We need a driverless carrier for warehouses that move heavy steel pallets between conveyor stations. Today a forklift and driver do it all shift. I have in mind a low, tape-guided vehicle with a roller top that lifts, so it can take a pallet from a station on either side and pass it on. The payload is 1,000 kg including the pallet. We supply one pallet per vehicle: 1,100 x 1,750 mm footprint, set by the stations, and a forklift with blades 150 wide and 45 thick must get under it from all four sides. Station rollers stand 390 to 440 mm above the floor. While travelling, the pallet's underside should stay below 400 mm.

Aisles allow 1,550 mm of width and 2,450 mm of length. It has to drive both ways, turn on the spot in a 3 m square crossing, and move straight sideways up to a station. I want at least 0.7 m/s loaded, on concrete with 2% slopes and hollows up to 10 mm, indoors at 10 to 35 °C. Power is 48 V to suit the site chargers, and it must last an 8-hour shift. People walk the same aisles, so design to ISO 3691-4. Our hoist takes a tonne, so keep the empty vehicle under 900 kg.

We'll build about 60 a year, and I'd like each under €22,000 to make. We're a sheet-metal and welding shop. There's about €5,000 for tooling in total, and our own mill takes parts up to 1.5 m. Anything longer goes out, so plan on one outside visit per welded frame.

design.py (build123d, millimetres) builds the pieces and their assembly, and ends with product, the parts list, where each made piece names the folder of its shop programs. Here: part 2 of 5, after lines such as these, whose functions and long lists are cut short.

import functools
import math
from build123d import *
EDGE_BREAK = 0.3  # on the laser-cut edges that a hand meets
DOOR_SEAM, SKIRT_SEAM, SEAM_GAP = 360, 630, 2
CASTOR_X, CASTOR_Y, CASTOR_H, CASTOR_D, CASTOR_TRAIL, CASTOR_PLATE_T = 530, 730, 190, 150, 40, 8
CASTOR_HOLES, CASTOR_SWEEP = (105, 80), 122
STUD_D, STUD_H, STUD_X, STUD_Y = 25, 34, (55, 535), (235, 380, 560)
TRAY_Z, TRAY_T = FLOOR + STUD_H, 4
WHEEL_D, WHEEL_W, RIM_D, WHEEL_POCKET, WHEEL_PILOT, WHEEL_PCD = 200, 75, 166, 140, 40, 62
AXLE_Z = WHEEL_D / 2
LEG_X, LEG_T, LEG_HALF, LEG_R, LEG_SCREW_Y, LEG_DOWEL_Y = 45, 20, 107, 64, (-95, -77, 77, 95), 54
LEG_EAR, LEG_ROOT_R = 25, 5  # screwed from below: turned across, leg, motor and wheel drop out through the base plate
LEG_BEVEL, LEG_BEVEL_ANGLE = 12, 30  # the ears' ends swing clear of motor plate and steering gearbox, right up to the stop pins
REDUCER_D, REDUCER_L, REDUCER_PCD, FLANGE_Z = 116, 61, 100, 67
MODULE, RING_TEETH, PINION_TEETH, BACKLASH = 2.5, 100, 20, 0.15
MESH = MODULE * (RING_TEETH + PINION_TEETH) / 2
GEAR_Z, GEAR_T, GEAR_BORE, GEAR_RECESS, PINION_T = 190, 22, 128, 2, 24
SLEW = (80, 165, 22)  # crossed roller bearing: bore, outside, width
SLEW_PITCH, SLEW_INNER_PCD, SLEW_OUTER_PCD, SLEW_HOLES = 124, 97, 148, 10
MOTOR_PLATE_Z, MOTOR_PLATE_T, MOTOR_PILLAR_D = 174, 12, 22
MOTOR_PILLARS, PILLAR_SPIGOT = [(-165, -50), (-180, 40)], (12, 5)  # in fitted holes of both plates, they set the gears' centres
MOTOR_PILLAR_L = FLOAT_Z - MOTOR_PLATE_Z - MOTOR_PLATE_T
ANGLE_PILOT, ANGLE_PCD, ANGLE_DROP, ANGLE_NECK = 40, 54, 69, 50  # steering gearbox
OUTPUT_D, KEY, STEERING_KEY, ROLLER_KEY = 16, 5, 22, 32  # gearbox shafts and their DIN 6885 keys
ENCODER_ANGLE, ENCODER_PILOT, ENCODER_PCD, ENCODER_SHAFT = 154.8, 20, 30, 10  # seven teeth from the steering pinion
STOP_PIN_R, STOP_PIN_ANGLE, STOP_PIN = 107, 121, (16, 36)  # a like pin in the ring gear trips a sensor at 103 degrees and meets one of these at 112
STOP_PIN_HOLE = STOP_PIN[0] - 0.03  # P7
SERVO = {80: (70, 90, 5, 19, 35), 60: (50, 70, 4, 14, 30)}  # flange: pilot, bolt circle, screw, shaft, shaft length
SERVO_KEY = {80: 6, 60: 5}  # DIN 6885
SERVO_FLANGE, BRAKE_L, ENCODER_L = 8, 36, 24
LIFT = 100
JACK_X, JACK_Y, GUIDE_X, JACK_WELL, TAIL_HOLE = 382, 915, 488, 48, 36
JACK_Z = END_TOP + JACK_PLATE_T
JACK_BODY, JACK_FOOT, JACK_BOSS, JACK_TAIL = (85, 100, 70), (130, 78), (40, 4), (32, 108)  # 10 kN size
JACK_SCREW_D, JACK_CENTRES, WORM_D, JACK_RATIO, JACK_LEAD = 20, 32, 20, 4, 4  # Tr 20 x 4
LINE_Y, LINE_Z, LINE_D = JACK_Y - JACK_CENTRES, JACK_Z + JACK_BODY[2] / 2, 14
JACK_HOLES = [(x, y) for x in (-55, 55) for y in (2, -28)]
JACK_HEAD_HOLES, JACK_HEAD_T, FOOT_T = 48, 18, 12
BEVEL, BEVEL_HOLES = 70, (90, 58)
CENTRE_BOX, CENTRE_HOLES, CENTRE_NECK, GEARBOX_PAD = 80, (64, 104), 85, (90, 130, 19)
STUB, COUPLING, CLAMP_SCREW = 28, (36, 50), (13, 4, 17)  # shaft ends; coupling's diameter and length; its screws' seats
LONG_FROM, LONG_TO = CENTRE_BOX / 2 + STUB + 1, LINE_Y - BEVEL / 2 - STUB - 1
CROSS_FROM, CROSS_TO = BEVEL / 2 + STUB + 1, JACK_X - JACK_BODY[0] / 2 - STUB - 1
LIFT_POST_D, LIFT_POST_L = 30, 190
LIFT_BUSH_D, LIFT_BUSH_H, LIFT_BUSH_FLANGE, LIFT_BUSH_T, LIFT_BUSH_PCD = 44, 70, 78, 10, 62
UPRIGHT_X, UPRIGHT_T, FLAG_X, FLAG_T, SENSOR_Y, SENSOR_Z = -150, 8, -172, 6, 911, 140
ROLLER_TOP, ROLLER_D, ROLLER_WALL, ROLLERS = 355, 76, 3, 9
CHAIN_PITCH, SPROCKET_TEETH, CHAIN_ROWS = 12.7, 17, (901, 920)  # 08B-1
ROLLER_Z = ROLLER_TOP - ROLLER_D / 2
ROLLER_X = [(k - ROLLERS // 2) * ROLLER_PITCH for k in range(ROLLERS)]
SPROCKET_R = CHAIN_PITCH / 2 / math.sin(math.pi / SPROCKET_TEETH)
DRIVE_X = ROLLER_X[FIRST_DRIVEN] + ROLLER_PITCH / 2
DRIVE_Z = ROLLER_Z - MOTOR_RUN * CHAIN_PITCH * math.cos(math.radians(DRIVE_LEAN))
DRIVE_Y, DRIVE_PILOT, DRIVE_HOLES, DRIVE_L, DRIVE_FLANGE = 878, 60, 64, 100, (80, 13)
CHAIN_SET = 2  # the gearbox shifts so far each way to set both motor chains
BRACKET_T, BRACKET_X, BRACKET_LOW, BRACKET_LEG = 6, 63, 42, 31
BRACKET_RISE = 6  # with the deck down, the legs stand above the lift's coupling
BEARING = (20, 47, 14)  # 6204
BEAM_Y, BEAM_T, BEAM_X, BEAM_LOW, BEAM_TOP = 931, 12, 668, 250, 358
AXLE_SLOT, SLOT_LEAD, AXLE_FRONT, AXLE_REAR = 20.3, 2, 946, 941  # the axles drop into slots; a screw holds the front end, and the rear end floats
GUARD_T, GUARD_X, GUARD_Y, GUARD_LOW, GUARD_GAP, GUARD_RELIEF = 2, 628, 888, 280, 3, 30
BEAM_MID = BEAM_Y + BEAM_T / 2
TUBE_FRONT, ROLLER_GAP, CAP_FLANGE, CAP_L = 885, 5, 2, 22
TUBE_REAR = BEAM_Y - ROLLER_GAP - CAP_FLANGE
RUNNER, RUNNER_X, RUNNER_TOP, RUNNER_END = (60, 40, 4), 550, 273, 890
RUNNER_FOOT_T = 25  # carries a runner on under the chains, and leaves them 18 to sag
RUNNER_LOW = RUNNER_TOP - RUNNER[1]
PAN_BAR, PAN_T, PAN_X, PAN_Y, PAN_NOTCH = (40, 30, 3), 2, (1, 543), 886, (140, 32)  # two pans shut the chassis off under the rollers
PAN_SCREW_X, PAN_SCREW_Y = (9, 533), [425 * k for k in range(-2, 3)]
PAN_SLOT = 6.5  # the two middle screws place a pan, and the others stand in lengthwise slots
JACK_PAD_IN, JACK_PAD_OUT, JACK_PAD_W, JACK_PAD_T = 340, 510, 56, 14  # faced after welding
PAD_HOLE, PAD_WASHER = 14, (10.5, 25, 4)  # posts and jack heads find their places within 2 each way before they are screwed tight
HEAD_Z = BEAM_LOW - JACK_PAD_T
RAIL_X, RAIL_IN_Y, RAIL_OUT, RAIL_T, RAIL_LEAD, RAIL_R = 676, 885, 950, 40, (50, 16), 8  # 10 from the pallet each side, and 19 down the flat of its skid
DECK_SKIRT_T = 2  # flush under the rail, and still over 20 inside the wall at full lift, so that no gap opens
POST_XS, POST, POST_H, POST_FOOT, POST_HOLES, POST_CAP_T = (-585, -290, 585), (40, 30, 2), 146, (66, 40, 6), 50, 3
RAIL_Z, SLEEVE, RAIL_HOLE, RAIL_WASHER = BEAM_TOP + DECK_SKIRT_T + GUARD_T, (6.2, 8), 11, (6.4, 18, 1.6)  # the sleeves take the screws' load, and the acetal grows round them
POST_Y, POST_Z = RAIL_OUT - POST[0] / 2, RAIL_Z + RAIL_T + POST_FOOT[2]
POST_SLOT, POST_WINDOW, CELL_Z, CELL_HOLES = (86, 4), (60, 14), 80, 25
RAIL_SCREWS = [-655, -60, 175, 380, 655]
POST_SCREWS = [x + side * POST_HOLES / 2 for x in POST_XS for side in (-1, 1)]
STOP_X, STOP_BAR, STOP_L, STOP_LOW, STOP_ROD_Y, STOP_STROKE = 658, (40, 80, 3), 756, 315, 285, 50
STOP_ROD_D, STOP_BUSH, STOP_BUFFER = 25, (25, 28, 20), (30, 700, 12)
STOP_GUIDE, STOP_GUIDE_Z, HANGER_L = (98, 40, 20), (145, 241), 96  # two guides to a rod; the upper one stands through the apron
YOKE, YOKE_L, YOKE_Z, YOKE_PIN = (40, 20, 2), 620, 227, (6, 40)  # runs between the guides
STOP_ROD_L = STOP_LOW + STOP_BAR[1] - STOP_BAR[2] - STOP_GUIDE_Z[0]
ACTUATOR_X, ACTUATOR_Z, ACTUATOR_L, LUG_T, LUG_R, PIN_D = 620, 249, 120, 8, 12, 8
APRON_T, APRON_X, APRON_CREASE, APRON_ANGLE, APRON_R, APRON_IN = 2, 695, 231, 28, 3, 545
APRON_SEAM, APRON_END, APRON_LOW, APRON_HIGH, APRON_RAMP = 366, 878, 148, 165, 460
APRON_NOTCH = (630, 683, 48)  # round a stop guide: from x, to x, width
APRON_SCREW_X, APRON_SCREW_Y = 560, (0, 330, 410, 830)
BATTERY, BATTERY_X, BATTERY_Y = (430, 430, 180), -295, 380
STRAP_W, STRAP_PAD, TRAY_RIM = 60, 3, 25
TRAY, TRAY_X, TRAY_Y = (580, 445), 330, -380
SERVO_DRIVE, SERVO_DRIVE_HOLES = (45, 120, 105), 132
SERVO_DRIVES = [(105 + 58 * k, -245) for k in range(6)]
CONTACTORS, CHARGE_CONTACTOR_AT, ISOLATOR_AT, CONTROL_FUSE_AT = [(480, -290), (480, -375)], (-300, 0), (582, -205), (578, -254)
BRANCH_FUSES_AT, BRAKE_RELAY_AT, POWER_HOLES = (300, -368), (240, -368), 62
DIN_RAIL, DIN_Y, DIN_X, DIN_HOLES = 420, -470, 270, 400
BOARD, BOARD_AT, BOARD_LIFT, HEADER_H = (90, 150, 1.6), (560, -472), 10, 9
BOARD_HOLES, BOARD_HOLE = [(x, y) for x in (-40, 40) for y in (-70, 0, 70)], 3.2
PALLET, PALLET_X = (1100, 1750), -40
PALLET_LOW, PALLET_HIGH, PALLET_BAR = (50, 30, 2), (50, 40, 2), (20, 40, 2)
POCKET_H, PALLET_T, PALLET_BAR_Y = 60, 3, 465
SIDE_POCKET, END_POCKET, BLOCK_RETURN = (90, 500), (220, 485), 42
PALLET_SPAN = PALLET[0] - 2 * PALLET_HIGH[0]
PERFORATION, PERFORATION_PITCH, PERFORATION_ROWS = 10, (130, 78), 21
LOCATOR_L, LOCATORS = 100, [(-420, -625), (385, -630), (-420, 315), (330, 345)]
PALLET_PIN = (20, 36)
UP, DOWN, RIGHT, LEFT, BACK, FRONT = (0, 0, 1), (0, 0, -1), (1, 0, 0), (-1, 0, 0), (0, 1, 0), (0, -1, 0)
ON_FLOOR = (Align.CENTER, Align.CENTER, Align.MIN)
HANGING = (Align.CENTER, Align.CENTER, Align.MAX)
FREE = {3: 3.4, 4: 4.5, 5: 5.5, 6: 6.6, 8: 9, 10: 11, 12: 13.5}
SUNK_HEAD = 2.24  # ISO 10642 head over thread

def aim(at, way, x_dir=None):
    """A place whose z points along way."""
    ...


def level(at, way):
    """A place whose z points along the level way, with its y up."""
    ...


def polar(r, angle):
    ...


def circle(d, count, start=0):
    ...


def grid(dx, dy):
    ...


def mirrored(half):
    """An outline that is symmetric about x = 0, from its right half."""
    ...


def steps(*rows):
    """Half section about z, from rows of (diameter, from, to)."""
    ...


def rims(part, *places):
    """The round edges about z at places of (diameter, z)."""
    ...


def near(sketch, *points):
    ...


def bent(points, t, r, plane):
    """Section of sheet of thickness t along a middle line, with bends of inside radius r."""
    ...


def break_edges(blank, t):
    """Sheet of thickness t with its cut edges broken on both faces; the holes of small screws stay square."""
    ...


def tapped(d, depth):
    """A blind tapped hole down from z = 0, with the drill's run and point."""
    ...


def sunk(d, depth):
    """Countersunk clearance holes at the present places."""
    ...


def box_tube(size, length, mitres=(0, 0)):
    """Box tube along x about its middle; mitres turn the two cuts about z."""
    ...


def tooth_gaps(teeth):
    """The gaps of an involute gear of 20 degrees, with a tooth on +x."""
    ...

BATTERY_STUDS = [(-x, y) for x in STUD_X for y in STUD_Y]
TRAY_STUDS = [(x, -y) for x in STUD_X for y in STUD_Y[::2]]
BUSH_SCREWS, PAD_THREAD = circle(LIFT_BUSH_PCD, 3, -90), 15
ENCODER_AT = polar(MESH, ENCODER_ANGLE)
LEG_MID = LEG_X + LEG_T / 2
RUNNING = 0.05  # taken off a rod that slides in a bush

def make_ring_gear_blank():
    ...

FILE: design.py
def make_ring_gear():
    with BuildPart() as gear:
        add(make_ring_gear_blank())
        for d, places in ((5, circle(SLEW_OUTER_PCD, SLEW_HOLES)), (10, [(LEG_MID, y) for y in LEG_SCREW_Y]), (8, [(LEG_MID, -LEG_DOWEL_Y), (LEG_MID, LEG_DOWEL_Y)]), (STOP_PIN_HOLE, [(STOP_PIN_R, 0)])):
            with Locations(*places):
                Hole(d / 2)
        extrude(tooth_gaps(RING_TEETH), GEAR_T, dir=UP, mode=Mode.SUBTRACT)
    return gear.part


DOWEL_DEPTH = 14


def make_wheel_leg_blank():
    """The origin is on the axle, on the motor's face; z points to the wheel."""
    top = GEAR_Z - AXLE_Z
    with BuildPart() as leg:
        with BuildSketch() as outline:
            Polygon(*mirrored([(LEG_HALF, top), (LEG_HALF, top - LEG_EAR), (LEG_R, top - LEG_EAR), (LEG_R, -LEG_R)]), align=None)
            fillet(outline.vertices().group_by(Axis.Y)[0], 45)
            fillet(near(outline, (-LEG_R, top - LEG_EAR), (LEG_R, top - LEG_EAR)), LEG_ROOT_R)
            Circle(SERVO[80][0] / 2, mode=Mode.SUBTRACT)
            with Locations(*circle(SERVO[80][1], 4, 45)):
                Circle(5 / 2, mode=Mode.SUBTRACT)
            with Locations(*circle(REDUCER_PCD, 4)):
                Circle(FREE[8] / 2, mode=Mode.SUBTRACT)
        extrude(amount=LEG_T)
        with Locations(*(aim((x, top, LEG_T / 2), BACK) for x in LEG_SCREW_Y)):
            Hole(FREE[10] / 2, LEG_EAR)
        for side in (-1, 1):
            with Locations(aim((side * LEG_DOWEL_Y, top, LEG_T / 2), BACK)):
                Hole(8 / 2, DOWEL_DEPTH)
                with Locations((0, 0, -DOWEL_DEPTH)):
                    Cone(0, 3.85, 2.4, align=HANGING, mode=Mode.SUBTRACT)  # the drill's point
    return leg.part


def make_wheel_leg():
    with BuildPart() as leg:
        add(make_wheel_leg_blank())
        chamfer([e for face in leg.faces().filter_by(Plane.XY) for e in face.outer_wire().edges()], EDGE_BREAK)
        with BuildSketch(Plane.XZ.offset(AXLE_Z - GEAR_Z)):
            Polygon((LEG_HALF - LEG_BEVEL * math.tan(math.radians(LEG_BEVEL_ANGLE)), 0), (LEG_HALF, 0), (LEG_HALF, LEG_BEVEL), align=None)
            mirror(about=Plane.YZ)
        extrude(amount=LEG_EAR, dir=FRONT, mode=Mode.SUBTRACT)
    return leg.part


WHEEL_FACE = LEG_X + WHEEL_W / 2  # from the leg to the wheel's outer face
WHEEL_BACK, WHEEL_SHOULDER, TYRE_SEAT = WHEEL_FACE - WHEEL_W - 3, 174, RIM_D - 0.15  # retaining compound fills the gap under the tyre's steel band


def make_drive_wheel():
    """The origin is on the leg's inner face, like the reducer's."""
    with BuildPart() as wheel:
        revolve(steps((WHEEL_SHOULDER, WHEEL_BACK, WHEEL_FACE - WHEEL_W), (TYRE_SEAT, WHEEL_BACK, WHEEL_FACE)), Axis.Z)
        revolve(steps((WHEEL_POCKET, 0, FLANGE_Z), (WHEEL_PILOT, 0, WHEEL_FACE)), Axis.Z, mode=Mode.SUBTRACT)
        chamfer(rims(wheel, (TYRE_SEAT, WHEEL_FACE), (WHEEL_SHOULDER, WHEEL_BACK), (WHEEL_PILOT, FLANGE_Z), (WHEEL_POCKET, WHEEL_BACK)), 1)
        with Locations(*circle(WHEEL_PCD, 6)):
            Hole(FREE[8] / 2)
    return wheel.part


ANGLE_SCREWS = [(x - MESH, y) for x, y in circle(ANGLE_PCD, 4, 45)]
ENCODER_SCREWS = [(ENCODER_AT[0] + x, ENCODER_AT[1] + y) for x, y in circle(ENCODER_PCD, 3, 180)]


def make_motor_plate():
    with BuildPart() as plate:
        with BuildSketch() as outline:
            Polygon((-122, -66), (-122, 30), (-108, 70), (-128, 92), (-160, 92), (-196, 52), (-196, -30), (-178, -66), align=None)
            fillet(outline.vertices(), 8)
            for d, places in ((ANGLE_PILOT, [(-MESH, 0)]), (ENCODER_PILOT, [ENCODER_AT]), (PILLAR_SPIGOT[0], MOTOR_PILLARS), (FREE[3], ENCODER_SCREWS)):
                with Locations(*places):
                    Circle(d / 2, mode=Mode.SUBTRACT)
        extrude(amount=-MOTOR_PLATE_T)
        with Locations(*ANGLE_SCREWS):
            sunk(4, MOTOR_PLATE_T)
        with Locations(*(aim((x, y, -MOTOR_PLATE_T), DOWN) for x, y in MOTOR_PILLARS)):
            sunk(8, MOTOR_PLATE_T)
    return plate.part


def make_motor_pillar():
    spigot, top, bottom = PILLAR_SPIGOT[0] - 0.02, PILLAR_SPIGOT[1], -MOTOR_PILLAR_L - PILLAR_SPIGOT[1]
    with BuildPart() as pillar:
        revolve(steps((MOTOR_PILLAR_D, -MOTOR_PILLAR_L, 0), (spigot, bottom, top)), Axis.Z)
        chamfer(rims(pillar, (spigot, top), (spigot, bottom), (MOTOR_PILLAR_D, 0), (MOTOR_PILLAR_D, -MOTOR_PILLAR_L)), 0.5)
        with Locations((0, 0, top), aim((0, 0, bottom), DOWN)):
            add(tapped(8, 20), mode=Mode.SUBTRACT)
    return pillar.part


KEYWAY_TOP = OUTPUT_D / 2 + 2.3  # DIN 6885


def make_pinion_blank(bore, width):
    with BuildPart() as blank:
        Cylinder(MODULE * (PINION_TEETH + 2) / 2, width, align=ON_FLOOR)
        Hole(bore / 2)
        chamfer(rims(blank, (bore, 0), (bore, width)), 0.5)
    return blank.part


def make_steering_pinion():
    with BuildPart() as pinion:
        add(make_pinion_blank(OUTPUT_D, PINION_T))
        extrude(tooth_gaps(PINION_TEETH), PINION_T, dir=UP, mode=Mode.SUBTRACT)
        Box(KEYWAY_TOP, KEY, PINION_T, align=(Align.MIN, Align.CENTER, Align.MIN), mode=Mode.SUBTRACT)
    return pinion.part


ENCODER_PINION_T, ENCODER_PINION_Z, ENCODER_FLAT = 12, 194, 4


def make_encoder_pinion():
    with BuildPart() as pinion:
        add(make_pinion_blank(ENCODER_SHAFT, ENCODER_PINION_T))
        extrude(tooth_gaps(PINION_TEETH), ENCODER_PINION_T, dir=UP, mode=Mode.SUBTRACT)
        with Locations(Rot(0, 0, 180 / PINION_TEETH) * aim((0, 0, ENCODER_PINION_T / 2), RIGHT)):
            Cylinder(3 / 2, MODULE * PINION_TEETH, align=ON_FLOOR, mode=Mode.SUBTRACT)  # set screw, in a tooth gap
    return pinion.part


# ================================================================ lift
def make_line_shaft(length):
    with BuildPart() as shaft:
        Cylinder(LINE_D / 2, length, align=ON_FLOOR)
        chamfer(shaft.edges().filter_by(GeomType.CIRCLE), 1)
    return shaft.part


def make_long_shaft():
    return make_line_shaft(LONG_TO - LONG_FROM)


def make_cross_shaft():
    return make_line_shaft(CROSS_TO - CROSS_FROM)


def make_lift_post():
    with BuildPart() as post:
        Cylinder((LIFT_POST_D - 2 * RUNNING) / 2, LIFT_POST_L, align=HANGING)
        chamfer(post.edges().filter_by(GeomType.CIRCLE), 1)
        add(tapped(10, 24), mode=Mode.SUBTRACT)
    return post.part


def make_lift_bush():
    with BuildPart() as bush:
        revolve(steps((LIFT_BUSH_D, -10, LIFT_BUSH_H), (LIFT_BUSH_FLANGE, 0, LIFT_BUSH_T)), Axis.Z)
        Hole(LIFT_POST_D / 2)
        chamfer(rims(bush, (LIFT_BUSH_D, -10), (LIFT_BUSH_D, LIFT_BUSH_H), (LIFT_POST_D, LIFT_BUSH_H)), 1)
        with Locations(*BUSH_SCREWS):
            Hole(FREE[6] / 2)
    return bush.part


# ================================================================ deck
AXLE_SCREW_DEPTH, AXLE_CHAMFER = 18, 1


def make_beam(hangers):
    """The origin is at the rollers' height on the outer face; y is up."""
    with BuildPart() as beam:
        with BuildSketch() as outline:
            with Locations((0, (BEAM_TOP + BEAM_LOW) / 2 - ROLLER_Z)):
                Rectangle(2 * BEAM_X, BEAM_TOP - BEAM_LOW)
            if hangers:
                with Locations((DRIVE_X, DRIVE_Z - ROLLER_Z)):
                    with Locations((-BRACKET_X + 3, -BRACKET_LOW), (BRACKET_X - 3, -BRACKET_LOW)):
                        Rectangle(28, 2 * BRACKET_LOW, align=(Align.CENTER, Align.MIN))
                    Circle(SPROCKET_R + 6, mode=Mode.SUBTRACT)  # the motor's sprocket goes in here
            with Locations(*((x, (AXLE_SLOT - BEARING[0]) / 2) for x in ROLLER_X)):
                Circle(AXLE_SLOT / 2, mode=Mode.SUBTRACT)
                Rectangle(AXLE_SLOT, ROLLER_D, align=(Align.CENTER, Align.MIN), mode=Mode.SUBTRACT)
            chamfer([v for v in outline.vertices().group_by(Axis.Y)[-1] if abs(v.X) < BEAM_X], SLOT_LEAD)
        extrude(amount=-BEAM_T)
        if hangers:
            with Locations(*(aim((x, -BEARING[0] / 2, -BEAM_T / 2), BACK) for x in ROLLER_X)):
                add(tapped(6, AXLE_SCREW_DEPTH), mode=Mode.SUBTRACT)
                Cylinder(6 / 2, 1, align=ON_FLOOR, mode=Mode.SUBTRACT)
        with Locations(*(aim((x, BEAM_TOP - ROLLER_Z, -BEAM_T / 2), BACK) for x in RAIL_SCREWS + POST_SCREWS)):
            add(tapped(6, 16), mode=Mode.SUBTRACT)
    return beam.part


def make_front_beam():
    return make_beam(hangers=True)


def make_rear_beam():
    return make_beam(hangers=False)


APRON_SCREWS = sorted({side * y for y in APRON_SCREW_Y for side in (-1, 1)})
PAN_SCREWS = [(x, y) for x in PAN_SCREW_X for y in PAN_SCREW_Y]


def make_runner():
    with BuildPart() as runner:
        add(box_tube(RUNNER, 2 * RUNNER_END))
        for x, row in ((APRON_SCREW_X, APRON_SCREWS), (PAN_SCREW_X[1], PAN_SCREW_Y)):
            with Locations(*((y, RUNNER_X - x, RUNNER[1] / 2) for y in row)):
                Hole(4 / 2, 2 * RUNNER[2])
    return runner.part


def make_runner_foot():
    """The origin is under the runner's end; the beam stands in the rebate."""
    with BuildPart() as foot:
        Box(RUNNER[0], BEAM_Y + BEAM_T - RUNNER_END, RUNNER_FOOT_T, align=(Align.CENTER, Align.MAX, Align.MIN))
        with Locations((0, RUNNER_END - BEAM_Y, BEAM_LOW - RUNNER_LOW)):
            Box(RUNNER[0], BEAM_T, RUNNER_FOOT_T, align=(Align.CENTER, Align.MAX, Align.MIN), mode=Mode.SUBTRACT)
    return foot.part


def make_pan_bar():
    with BuildPart() as bar:
        add(box_tube(PAN_BAR, 2 * RUNNER_END))
        with Locations(*((y, side * PAN_SCREW_X[0], PAN_BAR[1] / 2) for y in PAN_SCREW_Y for side in (-1, 1))):
            Hole(4 / 2, 2 * PAN_BAR[2])
    return bar.part


def make_pan(notched):
    with BuildPart() as pan:
        with BuildSketch():
            with Locations((PAN_X[0], 0)):
                RectangleRounded(PAN_X[1] - PAN_X[0], 2 * PAN_Y, 3, align=(Align.MIN, Align.CENTER))
            with Locations(*((x, y) for x, y in PAN_SCREWS if y == 0)):
                Circle(FREE[4] / 2, mode=Mode.SUBTRACT)
            with Locations(*((x, y) for x, y in PAN_SCREWS if y != 0)):
                SlotOverall(PAN_SLOT, FREE[4], rotation=90, mode=Mode.SUBTRACT)
            if notched:  # round the roller gearbox's flange
                with Locations((DRIVE_X, -PAN_Y)):
                    RectangleRounded(PAN_NOTCH[0], 2 * PAN_NOTCH[1], 5, mode=Mode.SUBTRACT)
        extrude(amount=PAN_T)
    return pan.part


def make_right_pan():
    return make_pan(notched=True)


def make_left_pan():
    return make_pan(notched=False)


PAD_SCREWS = (JACK_X - JACK_HEAD_HOLES / 2, JACK_X + JACK_HEAD_HOLES / 2, GUIDE_X)


def make_jack_pad():
    with BuildPart() as pad:
        Box(JACK_PAD_OUT - JACK_PAD_IN, JACK_PAD_W, JACK_PAD_T, align=(Align.MIN, Align.CENTER, Align.MAX))
        with Locations(*((x - JACK_PAD_IN, 0) for x in PAD_SCREWS)):
            Hole(PAD_HOLE / 2)
    return pad.part


def make_motor_bracket():
    """The origin is on the gearbox's face; z points to the beam, y is up."""
    reach = BEAM_Y - DRIVE_Y
    with BuildPart() as bracket:
        extrude(bent(mirrored([(BRACKET_X, reach), (BRACKET_X, BRACKET_T / 2)]), BRACKET_T, 8, Plane.XZ.offset(BRACKET_LOW - BRACKET_RISE)), BRACKET_LEG, dir=BACK)
        with BuildSketch():
            RectangleRounded(2 * (BRACKET_X - 15), 2 * BRACKET_LOW, 6)
        extrude(amount=BRACKET_T)
        Hole(DRIVE_PILOT / 2 + CHAIN_SET)
        with Locations(*grid(DRIVE_HOLES, DRIVE_HOLES)):
            Hole(6 / 2 + CHAIN_SET)
    return bracket.part


def make_clamp_plate():
    """The gearbox's screws draw it against the bracket."""
    with BuildPart() as plate:
        with BuildSketch():
            RectangleRounded(DRIVE_FLANGE[0], DRIVE_FLANGE[0], 8)
            Circle(27, mode=Mode.SUBTRACT)
            with Locations(*grid(DRIVE_HOLES, DRIVE_HOLES)):
                Circle(6 / 2, mode=Mode.SUBTRACT)
        extrude(amount=BRACKET_T)
    return plate.part


def make_lift_flag():
    low, back, tip = SENSOR_Z - 10 - BEAM_LOW, -BEAM_T / 2, BEAM_MID - SENSOR_Y + 9
    with BuildPart() as flag:
        with BuildSketch(Plane.YZ):
            Polygon((back, 0), (back + 20, 0), (back + 20, low + 20), (tip, low + 20), (tip, low), (back, low), align=None)
        extrude(amount=FLAG_T / 2, both=True)
    return flag.part


def make_stop_guide():
    with BuildPart() as guide:
        with Locations((STOP_GUIDE[1] / 2, 0, 0)):
            Box(*STOP_GUIDE, align=(Align.MAX, Align.CENTER, Align.MIN))
        Hole(STOP_BUSH[1] / 2)
    return guide.part


def make_stop_hanger():
    return box_tube(RUNNER, HANGER_L)


def make_actuator_lug():
    with BuildPart() as lug:
        with BuildSketch(Plane.XZ):
            with Locations((LUG_R, 0)):  # the square end keeps the actuator upright
                Rectangle(ACTUATOR_X + LUG_R - RUNNER_X - RUNNER[0] / 2, 2 * LUG_R, align=(Align.MAX, Align.CENTER))
            Circle(PIN_D / 2 + 0.1, mode=Mode.SUBTRACT)
        extrude(amount=LUG_T / 2, both=True)
    return lug.part


def make_yoke_arm():
    """The origin is on the actuator's lower pin."""
    x, top = STOP_X - ACTUATOR_X, YOKE_Z - YOKE[1] / 2 - ACTUATOR_Z + ACTUATOR_L
    with BuildPart() as arm:
        with BuildSketch(Plane.XZ):
            Polygon((0, -LUG_R), (25, -LUG_R), (x + 12, top - 15), (x + 12, top), (22, top), (22, LUG_R), (0, LUG_R), align=None)
            Circle(LUG_R)
            Circle(PIN_D / 2 + 0.1, mode=Mode.SUBTRACT)
        extrude(amount=LUG_T / 2, both=True)
    return arm.part


def make_stop_yoke():
    with BuildPart() as yoke:
        add(box_tube(YOKE, YOKE_L))
        with GridLocations(2 * STOP_ROD_Y, 0, 2, 1):
            Hole((STOP_ROD_D + 0.2) / 2)
            with Locations(aim((0, 0, 0), BACK)):
                Hole(YOKE_PIN[0] / 2)
    return yoke.part


def make_stop_rod_blank():
    with BuildPart() as rod:
        Cylinder((STOP_ROD_D - RUNNING) / 2, STOP_ROD_L, align=ON_FLOOR)
        chamfer(rod.edges().filter_by(GeomType.CIRCLE), 1)
        with Locations((0, 0, STOP_ROD_L)):
            add(tapped(8, 18), mode=Mode.SUBTRACT)
    return rod.part


def make_stop_rod():
    with BuildPart() as rod:
        add(make_stop_rod_blank())
        with Locations(aim((0, 0, YOKE_Z - STOP_GUIDE_Z[0]), RIGHT)):
            Hole(YOKE_PIN[0] / 2)
    return rod.part


def make_stop_bar():
    with BuildPart() as bar:
        add(box_tube(STOP_BAR, STOP_L))
        for d, z in ((FREE[8], STOP_BAR[1] / 2), (STOP_ROD_D + 0.2, -STOP_BAR[1] / 2)):
            with Locations((-STOP_ROD_Y, 0, z), (STOP_ROD_Y, 0, z)):
                Hole(d / 2, 2 * STOP_BAR[2])
    return bar.part


def make_roller_tube():
    with BuildPart() as tube:
        Cylinder(ROLLER_D / 2, TUBE_FRONT + TUBE_REAR, align=ON_FLOOR)
        Hole(ROLLER_D / 2 - ROLLER_WALL)
    return tube.part


SPIGOT_D, BEARING_SEAT = ROLLER_D - 2 * ROLLER_WALL - 0.4, BEARING[1] - 0.02  # N7


def make_roller_cap():
    with BuildPart() as cap:
        revolve(steps((SPIGOT_D, -CAP_L, 0), (ROLLER_D, -CAP_FLANGE, 0)), Axis.Z)
        revolve(steps((BEARING_SEAT, -BEARING[2], 0), (BEARING[1] - 7, -CAP_L, 0)), Axis.Z, mode=Mode.SUBTRACT)
        chamfer(rims(cap, (SPIGOT_D, -CAP_L), (BEARING_SEAT, 0)), 0.8)
    return cap.part


def make_roller_axle():
    """The origin is at the vehicle's middle; z points to the front, y is up."""
    with BuildPart() as axle:
        with Locations((0, 0, -AXLE_REAR)):
            Cylinder(BEARING[0] / 2, AXLE_FRONT + AXLE_REAR, align=ON_FLOOR)
        chamfer(axle.edges().filter_by(GeomType.CIRCLE), AXLE_CHAMFER)
        with Locations(aim((0, BEARING[0] / 2, BEAM_MID), BACK)):
            sunk(6, BEARING[0])
    return axle.part


def rail_holes(way):
    """The screws' holes in a flange under the rail, which are open toward way."""
    with BuildSketch() as holes:
        with Locations(*((x, 0) for x in RAIL_SCREWS + POST_SCREWS)):
            Circle(FREE[6] / 2)
        with Locations(*((x, way * BEAM_T / 2) for x in POST_XS)):
            SlotCenterToCenter(BEAM_T, RAIL_HOLE, rotation=90)
    return holes.sketch


def make_chain_guard():
    """The origin is under its flange, over the beam; the leg closes the gaps between the rollers, and stands back from the guide rail."""
    y, middle, seat = BEAM_MID - GUARD_Y - GUARD_T / 2, GUARD_T / 2, RAIL_Z - GUARD_T
    with BuildPart() as guard:
        extrude(bent([(-BEAM_T / 2 - 2, middle), (y, middle), (y, GUARD_LOW - seat)], GUARD_T, GUARD_T, Plane.YZ), GUARD_X, both=True)
        Box(2 * BEAM_X, BEAM_T + 4, GUARD_T, align=ON_FLOOR)
        with BuildSketch(Plane.XZ.offset(-y)):
            with Locations(*((x, ROLLER_Z - seat - ROLLER_D / 2) for x in ROLLER_X)):
                SlotCenterToCenter(ROLLER_D, ROLLER_D + 2 * GUARD_GAP, rotation=90)
                Rectangle(GUARD_RELIEF, 2 * ROLLER_D, align=(Align.CENTER, Align.MIN))
        extrude(amount=3 * GUARD_T, both=True, mode=Mode.SUBTRACT)
        extrude(rail_holes(-1), GUARD_T, dir=UP, mode=Mode.SUBTRACT)
    return guard.part


def make_deck_skirt():
    """The origin is on top of the beam."""
    y, middle = BEAM_MID - RAIL_OUT + DECK_SKIRT_T / 2, DECK_SKIRT_T / 2
    with BuildPart() as skirt:
        extrude(bent([(y, BEAM_LOW - BEAM_TOP), (y, middle), (BEAM_T / 2 + 1, middle)], DECK_SKIRT_T, DECK_SKIRT_T, Plane.YZ), RAIL_X - DECK_SKIRT_T, both=True)
        extrude(rail_holes(1), DECK_SKIRT_T, dir=UP, mode=Mode.SUBTRACT)
    return skirt.part


def make_corner_shroud():
    """Follows the rail's end and its lead-in; the origin is on the rail's outer corner, at half its height."""
    half, lean = DECK_SKIRT_T / 2, math.atan2(RAIL_LEAD[1], RAIL_LEAD[0])
    knee, reach = RAIL_OUT - RAIL_IN_Y - RAIL_LEAD[1] + half * (math.tan(lean) - 1 / math.cos(lean)), RAIL_X - GUARD_X - 2 * DECK_SKIRT_T
    with BuildPart() as shroud:
        extrude(bent([(-half, 0), (-half, knee), (-half - reach, knee + reach * math.tan(lean))], DECK_SKIRT_T, RAIL_R - DECK_SKIRT_T, Plane.XY), (RAIL_Z - BEAM_LOW) / 2, both=True)
    return shroud.part


def make_guide_rail():
    inner, outer = BEAM_MID - RAIL_IN_Y, BEAM_MID - RAIL_OUT
    with BuildPart() as rail:
        with BuildSketch() as outline:
            Polygon(*mirrored([(RAIL_X, outer), (RAIL_X, inner - RAIL_LEAD[1]), (RAIL_X - RAIL_LEAD[0], inner)]), align=None)
            fillet([v for v in outline.vertices() if abs(v.X) > RAIL_X - 1], RAIL_R)
            with Locations(*((x, 0) for x in (*RAIL_SCREWS, *POST_SCREWS, *POST_XS))):
                Circle(RAIL_HOLE / 2, mode=Mode.SUBTRACT)
        extrude(amount=RAIL_T)
    return rail.part


def make_post(hand):
    """Stands along x; its y is the vehicle's, and the slot is on the side hand of z."""
    with BuildPart() as post:
        add(box_tube(POST, POST_H))
        with BuildSketch(Plane.XY.offset(hand * POST[1] / 2)):
            with Locations((CELL_Z + 10 - POST_H / 2, 0)):
                SlotOverall(*POST_SLOT)
        extrude(amount=POST[2], both=True, mode=Mode.SUBTRACT)
        with BuildSketch(Plane.XZ.offset(-POST[0] / 2)):
            with Locations((CELL_Z - POST_H / 2, hand * 3)):
                SlotOverall(*POST_WINDOW)  # the beam's way to the pallet
        extrude(amount=POST[2], both=True, mode=Mode.SUBTRACT)
    return post.part


def make_sensor_post():
    return make_post(1)


def make_right_sensor_post():
    return make_post(-1)


def make_post_foot():
    with BuildPart() as foot:
        with BuildSketch():
            RectangleRounded(*POST_FOOT[:2], 5)
            RectangleRounded(POST[1] - 2 * POST[2], POST[0] - 10, 2, mode=Mode.SUBTRACT)
            with Locations(*((side * POST_HOLES / 2, POST_Y - BEAM_MID) for side in (-1, 1))):
                Circle(FREE[6] / 2, mode=Mode.SUBTRACT)
        extrude(amount=-POST_FOOT[2])
    return foot.part


def make_post_cap():
    with BuildPart() as cap:
        with BuildSketch():
            RectangleRounded(POST[1] - 2, POST[0] - 2, 3)
        extrude(amount=POST_CAP_T)
    return cap.part


def make_apron(y0, y1, edge, rods=()):
    """From y0 to y1, with the lower edge through points of (y, z); the origin is on the runner's top."""
    x, crease = APRON_X - RUNNER_X, APRON_CREASE - RUNNER_TOP
    knee = x - (APRON_T / 2 - crease) / math.tan(math.radians(APRON_ANGLE))
    line = [(APRON_IN - RUNNER_X, APRON_T / 2), (knee, APRON_T / 2), (x, crease), (x, APRON_LOW - RUNNER_TOP)]
    with BuildPart() as apron:
        extrude(bent(line, APRON_T, APRON_R, Plane.XZ.offset(-y0)), y1 - y0, dir=BACK)
        with BuildSketch(Plane.YZ.offset(x)):
            Polygon(*((y, z - RUNNER_TOP) for y, z in edge), (edge[-1][0], -RUNNER_TOP), (edge[0][0], -RUNNER_TOP), align=None)
        extrude(amount=APRON_T, both=True, mode=Mode.SUBTRACT)
        with Locations(*((APRON_SCREW_X - RUNNER_X, y, 0) for y in APRON_SCREWS if y0 < y < y1)):
            Hole(FREE[4] / 2)
        inner, outer, width = APRON_NOTCH
        for y in rods:
            middle = (inner + outer) / 2
            at = (middle - RUNNER_X, y, crease + (APRON_X - middle) * math.tan(math.radians(APRON_ANGLE)))
            with BuildSketch(Plane(origin=at, x_dir=BACK, z_dir=Vector(UP).rotate(Axis.Y, APRON_ANGLE))):
                RectangleRounded(width, (outer - inner) / math.cos(math.radians(APRON_ANGLE)), 4)
            extrude(amount=APRON_T, both=True, mode=Mode.SUBTRACT)
    return apron.part


def make_middle_apron_blank():
    half = APRON_SEAM - SEAM_GAP / 2
    return make_apron(-half, half, [(-half, APRON_HIGH), (half, APRON_HIGH)], (-STOP_ROD_Y, STOP_ROD_Y))


def make_middle_apron():
    return break_edges(make_middle_apron_blank(), APRON_T)


def make_end_apron_blank():
    seam = APRON_SEAM + SEAM_GAP / 2
    return make_apron(seam, APRON_END, [(seam, APRON_HIGH), (APRON_RAMP, APRON_LOW)])


def make_end_apron():
    return break_edges(make_end_apron_blank(), APRON_T)


def make_mirrored_end_apron_blank():
    with BuildPart() as apron:
        add(make_end_apron_blank())
        mirror(about=Plane.XZ, mode=Mode.REPLACE)
    return apron.part


def make_mirrored_end_apron():
    return break_edges(make_mirrored_end_apron_blank(), APRON_T)


# ================================================================ trays
def make_tray(length, width, holes):
    """A plate with two rims, and holes of (diameter, places)."""
    half = width / 2 - TRAY_T / 2
    with BuildPart() as tray:
        extrude(bent(mirrored([(half, TRAY_RIM), (half, TRAY_T / 2)]), TRAY_T, TRAY_T, Plane.YZ), length / 2, both=True)
        for d, places in holes:
            with Locations(*places):
                Hole(d / 2)
    return tray.part


STUD_SPAN = STUD_X[1] - STUD_X[0]


def make_battery_tray():
    return make_tray(STUD_SPAN + 30, BATTERY[1] + 4 * TRAY_T + 2, [(FREE[8], [(x - BATTERY_X, y - BATTERY_Y) for x, y in BATTERY_STUDS])])


def make_battery_strap():
    x, low, high = BATTERY[0] / 2 + TRAY_T, TRAY_T / 2, BATTERY[2] + STRAP_PAD + TRAY_T / 2
    with BuildPart() as strap:
        extrude(bent(mirrored([(STUD_SPAN / 2 + 15, low), (x, low), (x, high)]), TRAY_T, TRAY_T, Plane.XZ), STRAP_W / 2, both=True)
        with GridLocations(STUD_SPAN, 0, 2, 1):
            Hole(FREE[8] / 2)
    return strap.part


DRIVE_SCREWS = [(x, y + side * SERVO_DRIVE_HOLES / 2) for x, y in SERVO_DRIVES for side in (-1, 1)]
POWER_SCREWS = [(x, y + side * POWER_HOLES / 2) for x, y in (*CONTACTORS, ISOLATOR_AT, BRANCH_FUSES_AT, BRAKE_RELAY_AT) for side in (-1, 1)]
POWER_SCREWS += [(CONTROL_FUSE_AT[0] + side * POWER_HOLES / 2, CONTROL_FUSE_AT[1]) for side in (-1, 1)]  # it stands across, beside the isolator
DIN_SCREWS = [(DIN_X + side * DIN_HOLES / 2, DIN_Y) for side in (-1, 1)]
BOARD_SCREWS = [(BOARD_AT[0] + x, BOARD_AT[1] + y) for x, y in BOARD_HOLES]

def make_electrical_tray():
    holes = ((FREE[8], TRAY_STUDS), (4, DRIVE_SCREWS + POWER_SCREWS + DIN_SCREWS), (3, BOARD_SCREWS))
    return make_tray(*TRAY, [(d, [(x - TRAY_X, y - TRAY_Y) for x, y in places]) for d, places in holes])


def make_output_board():
    with BuildPart() as board:
        Box(*BOARD, align=ON_FLOOR)
        with Locations(*BOARD_HOLES):
            Hole(BOARD_HOLE / 2)
    return board.part


# ================================================================ pallet
PALLET_END_L, PALLET_SIDE_L = (size - PALLET_HIGH[0] for size in PALLET)
MITRED = (-45, 45)


def make_pallet_side_skid():
    return box_tube(PALLET_LOW, PALLET_SIDE_L, MITRED)


def make_pallet_end_skid():
    return box_tube(PALLET_LOW, PALLET_END_L, MITRED)


def make_pallet_middle_skid():
    return box_tube(PALLET_LOW, PALLET_SPAN)


def make_pallet_side_tube():
    return box_tube(PALLET_HIGH, PALLET_SIDE_L, MITRED)


def make_pallet_end_tube():
    return box_tube(PALLET_HIGH, PALLET_END_L, MITRED)


def make_pallet_joist():
    return box_tube(PALLET_HIGH, PALLET_SPAN)


def make_pallet_bar():
    return box_tube(PALLET_BAR, PALLET_SPAN)


def make_pallet_locator():
    return box_tube(PALLET_HIGH, LOCATOR_L)


BLOCK_INSET = 2 * PALLET_HIGH[2] + PALLET_T / 2  # on the flat of the tubes


def make_pallet_block(half):
    with BuildPart() as block:
        extrude(bent(mirrored([(half, -BLOCK_RETURN), (half, -BLOCK_INSET)]), PALLET_T, PALLET_T, Plane.XY), POCKET_H / 2, both=True)
    return block.part


def make_pallet_side_block():
    return make_pallet_block(SIDE_POCKET[0])


def make_pallet_end_block():
    return make_pallet_block(END_POCKET[0])


def make_pallet_corner_block():
    x, y = END_POCKET[1] - PALLET[0] / 2, SIDE_POCKET[1] - PALLET[1] / 2
    with BuildPart() as block:
        extrude(bent([(-BLOCK_RETURN, y), (-BLOCK_INSET, y), (-BLOCK_INSET, -BLOCK_INSET), (x, -BLOCK_INSET), (x, -BLOCK_RETURN)], PALLET_T, PALLET_T, Plane.XY), POCKET_H / 2, both=True)
    return block.part


def make_pallet_sheet_blank():
    dx, dy = PERFORATION_PITCH
    with BuildPart() as sheet:
        with BuildSketch():
            RectangleRounded(PALLET[0] - 4, PALLET[1] - 4, 3)
            with GridLocations(dx, 2 * dy, 8, PERFORATION_ROWS // 2 + 1):
                Circle(PERFORATION / 2, mode=Mode.SUBTRACT)
            with GridLocations(dx, 2 * dy, 7, PERFORATION_ROWS // 2):
                Circle(PERFORATION / 2, mode=Mode.SUBTRACT)
        extrude(amount=PALLET_T)
    return sheet.part


def make_pallet_sheet():
    return break_edges(make_pallet_sheet_blank(), PALLET_T)


def make_pallet_pin():
    with BuildPart() as pin:
        Cylinder(PALLET_PIN[0] / 2, PALLET_PIN[1], align=ON_FLOOR)
        chamfer(rims(pin, PALLET_PIN), 6)
    return pin.part


# ================================================================ standard parts
def make_screw(d, length, head, key, socket):
    """A socket screw from the half section of its head; the shank points to -z."""
    with BuildPart() as screw:
        with BuildSketch(Plane.XZ):
            Polygon((0, -length), (d / 2 - 0.6, -length), (d / 2, 0.6 - length), *head, (0, head[-1][1]), align=None)
        revolve(axis=Axis.Z)
        with BuildSketch(Plane.XY.offset(head[-1][1])):
            RegularPolygon(key / 2, 6, major_radius=False)
        extrude(amount=-socket, mode=Mode.SUBTRACT)
    return screw.part


@functools.cache
def make_cap_screw(d, length):  # ISO 4762
    r, key = {3: (2.75, 2.5), 4: (3.5, 3), 5: (4.25, 4), 6: (5, 5), 8: (6.5, 6), 10: (8, 8), 12: (9, 10)}[d]
    return make_screw(d, length, [(d / 2, 0), (r, 0), (r, 0.9 * d), (r - 0.1 * d, d)], key, 0.55 * d)


@functools.cache
def make_button_screw(d, length):  # ISO 7380
    r, key = {3: (2.85, 2), 4: (3.8, 2.5), 5: (4.75, 3), 6: (5.25, 4), 8: (7, 5)}[d]
    return make_screw(d, length, [(d / 2, 0), (r, 0), (r, 0.08 * d), (0.9 * r, 0.22 * d), (0.68 * r, 0.42 * d), (0.45 * r, 0.55 * d)], key, 0.35 * d)


@functools.cache
def make_sunk_screw(d, length):  # ISO 10642
    r = SUNK_HEAD * d / 2
    return make_screw(d, length, [(d / 2, d / 2 - r), (r, 0)], 0.6 * d, 0.4 * d)


@functools.cache
def make_ring(bore, outside, width):
    """Washers, sleeves, bushes and bearing rings."""
    with BuildPart() as ring:
        Cylinder(outside / 2, width, align=ON_FLOOR)
        Hole(bore / 2)
    return ring.part


@functools.cache
def make_hexagon(bore, across, height):
    with BuildPart() as nut:
        with BuildSketch():
            RegularPolygon(across / 2, 6, major_radius=False)
        extrude(amount=height)
        Hole(bore / 2)
    return nut.part


def make_pin(d, length):
    with BuildPart() as pin:
        Cylinder(d / 2, length, align=ON_FLOOR)
        chamfer(pin.edges().filter_by(GeomType.CIRCLE), 0.06 * d)
    return pin.part


def make_turned(*rows, hollow=()):
    """A bought round part, from rows of (diameter, from, to)."""
    with BuildPart() as part:
        revolve(steps(*rows), Axis.Z)
        if hollow:
            revolve(steps(*hollow), Axis.Z, mode=Mode.SUBTRACT)
    return part.part


def make_key(length):  # DIN 6885 A, lying along z on the shaft's +x side
    with BuildPart() as key:
        with BuildSketch(Plane.YZ.offset(OUTPUT_D / 2 - 3)):
            SlotOverall(length, KEY, rotation=90)
        extrude(amount=KEY)
    return key.part


def make_eye_bolt():  # DIN 580 M12
    with BuildPart() as bolt:
        revolve(steps((12, -20.5, 0), (30, 0, 4.5)), Axis.Z)
        with Locations((0, 0, 4.5)):
            Cone(14.7, 3.4, 5.5, align=ON_FLOOR)
        with Locations(Location((0, 0, 26), (90, 0, 0))):
            Torus(21, 6)
    return bolt.part


def make_slewing_outer_ring():
    p, v, c = SLEW_PITCH / 2 + 0.25, 6.2, SLEW[2] / 2
    with BuildPart() as ring:
        with BuildSketch(Plane.XZ):  # the V is the rollers' track
            Polygon((p, 0), (SLEW[1] / 2, 0), (SLEW[1] / 2, 2 * c), (p, 2 * c), (p, c + v), (p + v, c), (p, c - v), align=None)
        revolve(axis=Axis.Z)
        with Locations(*((x, y, SLEW[2]) for x, y in circle(SLEW_OUTER_PCD, SLEW_HOLES))):
            CounterBoreHole(FREE[5] / 2, 9.5 / 2, 5.4)
    return ring.part


def make_slewing_inner_ring():
    p, v, c = SLEW_PITCH / 2, 6.2, SLEW[2] / 2
    with BuildPart() as ring:
        with BuildSketch(Plane.XZ):
            Polygon((SLEW[0] / 2, 0), (p - 0.25, 0), (p - 0.25, c - v), (p, c - v), (p + v, c), (p, c + v), (p - 0.25, c + v), (p - 0.25, 2 * c), (SLEW[0] / 2, 2 * c), align=None)
        revolve(axis=Axis.Z)
        with Locations(*circle(SLEW_INNER_PCD, SLEW_HOLES)):
            Hole(5 / 2)
    return ring.part


# ---------------------------------------------------------------- servo motors: the flange's face is z = 0, the plug is on +y
PLUG_Z, PLUG_H = -45, 16


def make_servo_stator(frame, length):
    pilot, pcd, screw, shaft, _ = SERVO[frame]
    with BuildPart() as stator:
        with BuildSketch():
            RectangleRounded(frame, frame, 6)
            with Locations(*circle(pcd, 4, 45)):
                Circle(FREE[screw] / 2, mode=Mode.SUBTRACT)
        extrude(amount=-SERVO_FLANGE)
        with BuildSketch():
            Rectangle(frame, frame)
            Rectangle(pcd - 2.2 * screw - 1, pcd - 2.2 * screw - 1, rotation=45, mode=Mode.INTERSECT)
        extrude(amount=-length)
        Cylinder(pilot / 2 - 0.01, 3, align=ON_FLOOR)
        with Locations((0, frame / 2 + PLUG_H / 2, PLUG_Z)):
            Box(22, PLUG_H, 28)  # keyed plug for power, brake and encoder
        revolve(steps((shaft + 0.1, -length, 3), (frame / 2 + 1, 14 - length, -14)), Axis.Z, mode=Mode.SUBTRACT)
    return stator.part


def make_servo_rotor(frame, length, brake):
    shaft, reach = SERVO[frame][3:]
    with BuildPart() as rotor:
        revolve(steps((shaft, -length, reach), (frame / 2, 14.1 - length, -14.1), (10, -length - brake * BRAKE_L - 10, 0)), Axis.Z)
        with BuildSketch(Plane.YZ):
            with Locations((0, reach - 12)):
                SlotOverall(20, SERVO_KEY[frame], rotation=90)  # it comes with its key fitted
        extrude(amount=shaft / 2 + 2)
    return rotor.part


def make_servo_brake(frame):
    return make_turned((frame - 6, -BRAKE_L, 0), hollow=[(10.2, -BRAKE_L, 0), (SERVO[frame][3] + 2, -1, 0)])


def make_servo_encoder():
    with BuildPart() as cap:
        Cylinder(25, ENCODER_L, align=HANGING)
        fillet(rims(cap, (50, -ENCODER_L)), 4)
        revolve(steps((10.2, -11, 0), (20, -1, 0)), Axis.Z, mode=Mode.SUBTRACT)
    return cap.part


def make_input_hub(frame, reach):
    """A gearbox's keyed hub on the motor's shaft, drawn from the motor's face."""
    shaft, length = SERVO[frame][3:]
    with BuildPart() as hub:
        revolve(steps((shaft + 12, 6, reach), (shaft + 18, 24, 30)), Axis.Z)
        revolve(steps((shaft, 0, length + 1)), Axis.Z, mode=Mode.SUBTRACT)
        Box(shaft / 2 + 2.3, SERVO_KEY[frame], length, align=(Align.MIN, Align.CENTER, Align.MIN), mode=Mode.SUBTRACT)
    return hub.part


def motor_seat(frame, reach):
    """The room for a motor's pilot, shaft and screws and for the input hub, drawn from the motor's face."""
    pilot, pcd, screw, shaft, _ = SERVO[frame]
    with BuildPart() as room:
        revolve(steps((pilot, 0, 4), (shaft + 12.1, 0, reach + 0.2), (shaft + 18.4, 23.9, 30.1)), Axis.Z)
        with Locations(*circle(pcd, 4, 45)):
            Cylinder(screw / 2, 14, align=ON_FLOOR)
    return room.part


# ---------------------------------------------------------------- gearboxes
MESHED = 0.2
REDUCER_REACH, ANGLE_REACH, CENTRE_REACH = LEG_T + 36 - MESHED, ANGLE_NECK + 10, CENTRE_NECK - 12 - MESHED


def make_reducer_housing():
    with BuildPart() as housing:
        revolve(steps((REDUCER_D, 0, REDUCER_L), (SERVO[80][0] - 0.02, -8, 0)), Axis.Z)
        revolve(steps((31.1, -8, 36), (37.4, 3.9, 10.1), (80.1, 35.9, REDUCER_L), (92.4, 42.9, 53.1)), Axis.Z, mode=Mode.SUBTRACT)
        with Locations(*circle(REDUCER_PCD, 4)):
            Cylinder(8 / 2, 20, align=ON_FLOOR, mode=Mode.SUBTRACT)
    return housing.part


def make_reducer_flange():
    with BuildPart() as flange:
        revolve(steps((80, 36, FLANGE_Z), (92, 43, 53), (WHEEL_PILOT - 0.04, FLANGE_Z, FLANGE_Z + 10)), Axis.Z)
        with Locations(*((x, y, FLANGE_Z) for x, y in circle(WHEEL_PCD, 6))):
            Cylinder(8 / 2, 18, align=HANGING, mode=Mode.SUBTRACT)
    return flange.part


def make_tyre():
    with BuildPart() as tyre:
        revolve(steps((WHEEL_D, WHEEL_FACE - WHEEL_W, WHEEL_FACE)), Axis.Z)
        fillet(tyre.edges().filter_by(GeomType.CIRCLE), 5)
        Hole(RIM_D / 2)
    return tyre.part


def make_keyed_output(back, shoulder, hub, key):
    """A gearbox's output shaft, for a hub of that length on its shoulder."""
    with BuildPart() as shaft:
        revolve(steps((22, -back, shoulder), (30, -22, -12), (OUTPUT_D, 0, shoulder + hub - 0.5)), Axis.Z)
        with Locations((0, 0, shoulder + hub / 2)):
            add(make_key(key), mode=Mode.SUBTRACT)
        with Locations((0, 0, shoulder + hub)):
            Hole(5 / 2, 14)
    return shaft.part


def output_seat(back):
    return steps((22.1, -back - 0.2, 5), (30.4, -22.1, -11.9))


ANGLE_MOTOR = level((0, -ANGLE_NECK, -ANGLE_DROP), BACK)
ANGLE_BACK, ROLLER_BACK, PINION_SHOULDER = ANGLE_DROP - 13 - MESHED, DRIVE_L / 2 - MESHED, GEAR_Z - 1 - MOTOR_PLATE_Z


def make_steering_gearbox():
    with BuildPart() as housing:
        with BuildSketch():
            RectangleRounded(56, 60, 12)
        extrude(amount=30 - ANGLE_DROP)
        Cylinder(ANGLE_PILOT / 2 - 0.02, 4, align=ON_FLOOR)
        with BuildSketch(Plane(ANGLE_MOTOR)):
            RectangleRounded(60, 60, 4)
        extrude(amount=ANGLE_NECK + 30)
        revolve(output_seat(ANGLE_BACK), Axis.Z, mode=Mode.SUBTRACT)
        with Locations(ANGLE_MOTOR):
            add(motor_seat(60, ANGLE_REACH), mode=Mode.SUBTRACT)
        with Locations(*circle(ANGLE_PCD, 4, 45)):
            Hole(4 / 2, 12)
    return housing.part


SPROCKET_SHOULDER, SPROCKET_L = 12, 35


def make_roller_gearbox():
    with BuildPart() as housing:
        with BuildSketch():
            RectangleRounded(DRIVE_FLANGE[0], DRIVE_FLANGE[0], 8)
            with Locations(*grid(DRIVE_HOLES, DRIVE_HOLES)):
                Circle(FREE[6] / 2, mode=Mode.SUBTRACT)
        extrude(amount=-DRIVE_FLANGE[1])
        revolve(steps((64, 20 - DRIVE_L, 0), (DRIVE_PILOT, 0, 4)), Axis.Z)
        with BuildSketch(Plane.XY.offset(-DRIVE_L)):
            RectangleRounded(60, 60, 6)
        extrude(amount=20)
        revolve(output_seat(ROLLER_BACK), Axis.Z, mode=Mode.SUBTRACT)
        with Locations((0, 0, -DRIVE_L)):
            add(motor_seat(60, DRIVE_L / 2), mode=Mode.SUBTRACT)
    return housing.part


def make_through_shaft(half, middle):
    """A gearbox's shaft with a stub at each end."""
    return make_turned((LINE_D, -half - STUB, half + STUB), (middle, 10 - half, half - 10))


def through_seat(half, middle):
    return make_turned((LINE_D + 0.1, -half - 1, half + 1), (middle + 0.4, 9.9 - half, half - 9.9))


def make_bevel_housing(size, holes):
    """The origin is where the shafts cross."""
    with BuildPart() as housing:
        Box(size, size, size)
        chamfer(housing.edges().filter_by(Axis.Z), 5)
        with BuildSketch(Plane.XY.offset(-size / 2)):
            RectangleRounded(holes[0] + 18, holes[1] + 18, 6)
            with Locations(*grid(*holes)):
                Circle(FREE[8] / 2, mode=Mode.SUBTRACT)
        extrude(amount=FOOT_T)
    return housing.part


BEVEL_INPUT = [(LINE_D, 12 + MESHED, BEVEL / 2 + STUB), (26, 12 + MESHED, BEVEL / 2 - 8)]


def make_end_gearbox():
    with BuildPart() as housing:
        add(make_bevel_housing(BEVEL, BEVEL_HOLES))
        with Locations(aim((0, 0, 0), RIGHT)):
            add(through_seat(BEVEL / 2, 24), mode=Mode.SUBTRACT)
        with Locations(aim((0, 0, 0), BACK)):
            add(make_turned((LINE_D + 0.1, 0, BEVEL), (26.4, 0, BEVEL / 2 - 7.9)), mode=Mode.SUBTRACT)
    return housing.part


CENTRE_MOTOR = level((CENTRE_NECK, 0, 0), LEFT)


def make_centre_gearbox():
    with BuildPart() as housing:
        add(make_bevel_housing(CENTRE_BOX, CENTRE_HOLES))
        with BuildSketch(Plane(CENTRE_MOTOR)):
            RectangleRounded(CENTRE_BOX, CENTRE_BOX, 6)
        extrude(amount=CENTRE_NECK - CENTRE_BOX / 2 + 5)
        with Locations(aim((0, 0, 0), BACK)):
            add(through_seat(CENTRE_BOX / 2, 24), mode=Mode.SUBTRACT)
        with Locations(CENTRE_MOTOR):
            add(motor_seat(80, CENTRE_REACH), mode=Mode.SUBTRACT)
    return housing.part


WORM_WHEEL_D, WORM_WHEEL_HUB = 2 * (JACK_CENTRES - MESHED) - WORM_D, 30


def jack_wheel_section(play=0):
    height = JACK_BODY[2]
    return steps((WORM_WHEEL_HUB + play, 8 - play, height - 8 + play), (WORM_WHEEL_D + 4 * play, height / 2 - 9 - play, height / 2 + 9 + play))


def make_jack_housing():
    """The origin is under the screw, on the foot; the worm lies toward +y."""
    length, width, height = JACK_BODY
    with BuildPart() as housing:
        with BuildSketch():
            with Locations((0, 10)):
                RectangleRounded(length, width, 10)
        extrude(amount=height)
        with BuildSketch():
            RectangleRounded(*JACK_FOOT, 8)
            with Locations(*JACK_HOLES):
                Circle(FREE[8] / 2, mode=Mode.SUBTRACT)
        extrude(amount=FOOT_T)
        revolve(steps((JACK_TAIL[0], -JACK_TAIL[1], 0), (JACK_BOSS[0], height, height + JACK_BOSS[1])), Axis.Z)
        revolve(steps((JACK_SCREW_D + 0.1, 0, height + JACK_BOSS[1]), (JACK_TAIL[0] - 4, 2 - JACK_TAIL[1], 0)), Axis.Z, mode=Mode.SUBTRACT)
        revolve(jack_wheel_section(0.1), Axis.Z, mode=Mode.SUBTRACT)
        with Locations(aim((0, JACK_CENTRES, height / 2), RIGHT)):
            add(through_seat(length / 2, WORM_D), mode=Mode.SUBTRACT)
    return housing.part


def make_jack_wheel():
    """The worm wheel, which is the screw's nut."""
    with BuildPart() as wheel:
        revolve(jack_wheel_section(), Axis.Z)
        Hole(JACK_SCREW_D / 2 + 0.1)
    return wheel.part


def make_jack_spindle():
    """The origin is on top of its head."""
    with BuildPart() as spindle:
        collar = JACK_Z - LIFT - HEAD_Z
        revolve(steps((JACK_SCREW_D, collar, 0), (JACK_TAIL[0] - 6, collar - 4, collar)), Axis.Z)  # the collar ends the stroke
        with BuildSketch():
            SlotCenterToCenter(JACK_HEAD_HOLES - 12, 40)
            with GridLocations(JACK_HEAD_HOLES, 0, 2, 1):
                Circle(10 / 2, mode=Mode.SUBTRACT)
        extrude(amount=-JACK_HEAD_T)
    return spindle.part


def make_coupling():
    d, length = COUPLING
    with BuildPart() as coupling:
        revolve(steps((d, -length / 2, -7), (d - 3, -7, 7), (d, 7, length / 2)), Axis.Z)  # two clamping hubs and the spider
        Hole(LINE_D / 2)
        x, seat, z = CLAMP_SCREW
        for side in (-1, 1):
            with Locations((0, 0, side * z)):
                Box(d, 1, length - 2 * z + 1, align=(Align.MIN, Align.CENTER, Align.CENTER), mode=Mode.SUBTRACT)
            with Locations(aim((x, seat, side * z), BACK)):
                add(make_turned((7.6, 0, d), (FREE[4], -seat, 0), (4, -d, 0)), mode=Mode.SUBTRACT)
    return coupling.part


# ---------------------------------------------------------------- castor: the origin is on top of its plate
CASTOR_AXLE = (0, CASTOR_TRAIL, CASTOR_D / 2 - CASTOR_H)


def make_castor_plate():
    with BuildPart() as plate:
        with BuildSketch():
            RectangleRounded(135, 110, 10)
            with Locations(*grid(*CASTOR_HOLES)):
                Circle(FREE[12] / 2, mode=Mode.SUBTRACT)
        extrude(amount=-CASTOR_PLATE_T)
        revolve(steps((90, -14, 0), (24, -30, 0), (36, -34, -30)), Axis.Z)  # race and king pin
    return plate.part


def make_castor_fork():
    with BuildPart() as fork:
        revolve(steps((96, -29.9, -14.1)), Axis.Z)
        for side in (-1, 1):
            with BuildSketch(Plane.YZ.offset(side * 32)):
                Polygon((-32, -22), (32, -22), (CASTOR_TRAIL + 20, CASTOR_AXLE[2]), (CASTOR_TRAIL - 20, CASTOR_AXLE[2]), align=None)
                with Locations(CASTOR_AXLE[1:]):
                    Circle(20)
            extrude(amount=4, both=True)
        with Locations(aim(CASTOR_AXLE, RIGHT)):
            Cylinder(10, 80)
        Hole(24.1 / 2, 30)
    return fork.part


def make_castor_wheel():
    with BuildPart() as wheel:
        Cylinder(CASTOR_D / 2, 50)
        fillet(wheel.edges().filter_by(GeomType.CIRCLE), 6)
        revolve(steps((115, 10, 25), (115, -25, -10)), Axis.Z, mode=Mode.SUBTRACT)
        Cylinder(28, 55.6)
        Hole(20.1 / 2)
    return wheel.part


# ---------------------------------------------------------------- chain drive
def sprocket_outline():
    """An 08B sprocket, with a gap on +y."""
    with BuildSketch() as outline:
        Circle(SPROCKET_R + 2.5)
        with PolarLocations(SPROCKET_R, SPROCKET_TEETH, 90):
            Circle(4.3, mode=Mode.SUBTRACT)
            Polygon((-1.8, -3.9), (3, -6.3), (3, 6.3), (-1.8, 3.9), align=None, mode=Mode.SUBTRACT)
    return outline.sketch


def make_double_sprocket(rows, body, hollow):
    with BuildPart() as sprocket:
        revolve(steps(*body), Axis.Z)
        for z in rows:
            extrude(Pos(0, 0, z) * sprocket_outline(), 3.6, both=True)
        revolve(steps(*hollow), Axis.Z, mode=Mode.SUBTRACT)
    return sprocket.part


HEAD_L = BEAM_Y - ROLLER_GAP - TUBE_FRONT


def make_sprocket_head():
    """The origin is on the tube's end."""
    body = [(SPIGOT_D, -10, 0), (ROLLER_D, 0, CAP_FLANGE), (55, 0, HEAD_L)]
    return make_double_sprocket([y - TUBE_FRONT for y in CHAIN_ROWS], body, [(BEARING_SEAT, HEAD_L - BEARING[2], HEAD_L), (BEARING[1] - 7, -10, HEAD_L)])


def make_motor_sprocket():
    """The origin is on the gearbox's face."""
    ends = (SPROCKET_SHOULDER, SPROCKET_SHOULDER + SPROCKET_L)
    with BuildPart() as sprocket:
        add(make_double_sprocket([y - DRIVE_Y for y in CHAIN_ROWS], [(50, *ends)], [(OUTPUT_D, *ends)]))
        Box(KEYWAY_TOP, KEY, ends[1], align=(Align.MIN, Align.CENTER, Align.MIN), mode=Mode.SUBTRACT)
    return sprocket.part


def make_chain(run, turned=0):
    """A loop round two sprockets, at the origin and run pitches along x; the first has a gap turned that many degrees from +y toward +x."""
    span, wrap, step = run * CHAIN_PITCH, SPROCKET_TEETH / 2, 360 / SPROCKET_TEETH
    pins = []
    for k in range(round(2 * run) + SPROCKET_TEETH):
        half, s = divmod(k + turned / step % 1, run + wrap)
        x, y = (s * CHAIN_PITCH - span, SPROCKET_R) if s < run else polar(SPROCKET_R, 90 - (s - run) * step)
        pins.append((-x, -y) if half else (span + x, y))
    with BuildPart() as chain:
        with BuildSketch(Plane.XY.offset(3.9)):
            with Locations((span / 2, 0)):
                SlotCenterToCenter(span, 2 * SPROCKET_R + 9)
                SlotCenterToCenter(span, 2 * SPROCKET_R - 9, mode=Mode.SUBTRACT)
            with Locations(*pins):
                Circle(5.9)
        extrude(amount=3.4)
        mirror(about=Plane.XY)
        with Locations(*pins):
            Cylinder(8.51 / 2, 7.8)
    return chain.part


# ---------------------------------------------------------------- stop actuator: the origin is on a pin, whose axis is y
FORK_W = 20


def make_fork():
    with BuildPart() as fork:
        with BuildSketch(Plane.XZ):
            Circle(9)
            Rectangle(18, 20, align=(Align.CENTER, Align.MAX))
            Circle(PIN_D / 2 + 0.05, mode=Mode.SUBTRACT)
        extrude(amount=FORK_W / 2, both=True)
        Box(30, LUG_T + 0.4, 2 * LUG_R + 0.2, mode=Mode.SUBTRACT)
    return fork.part
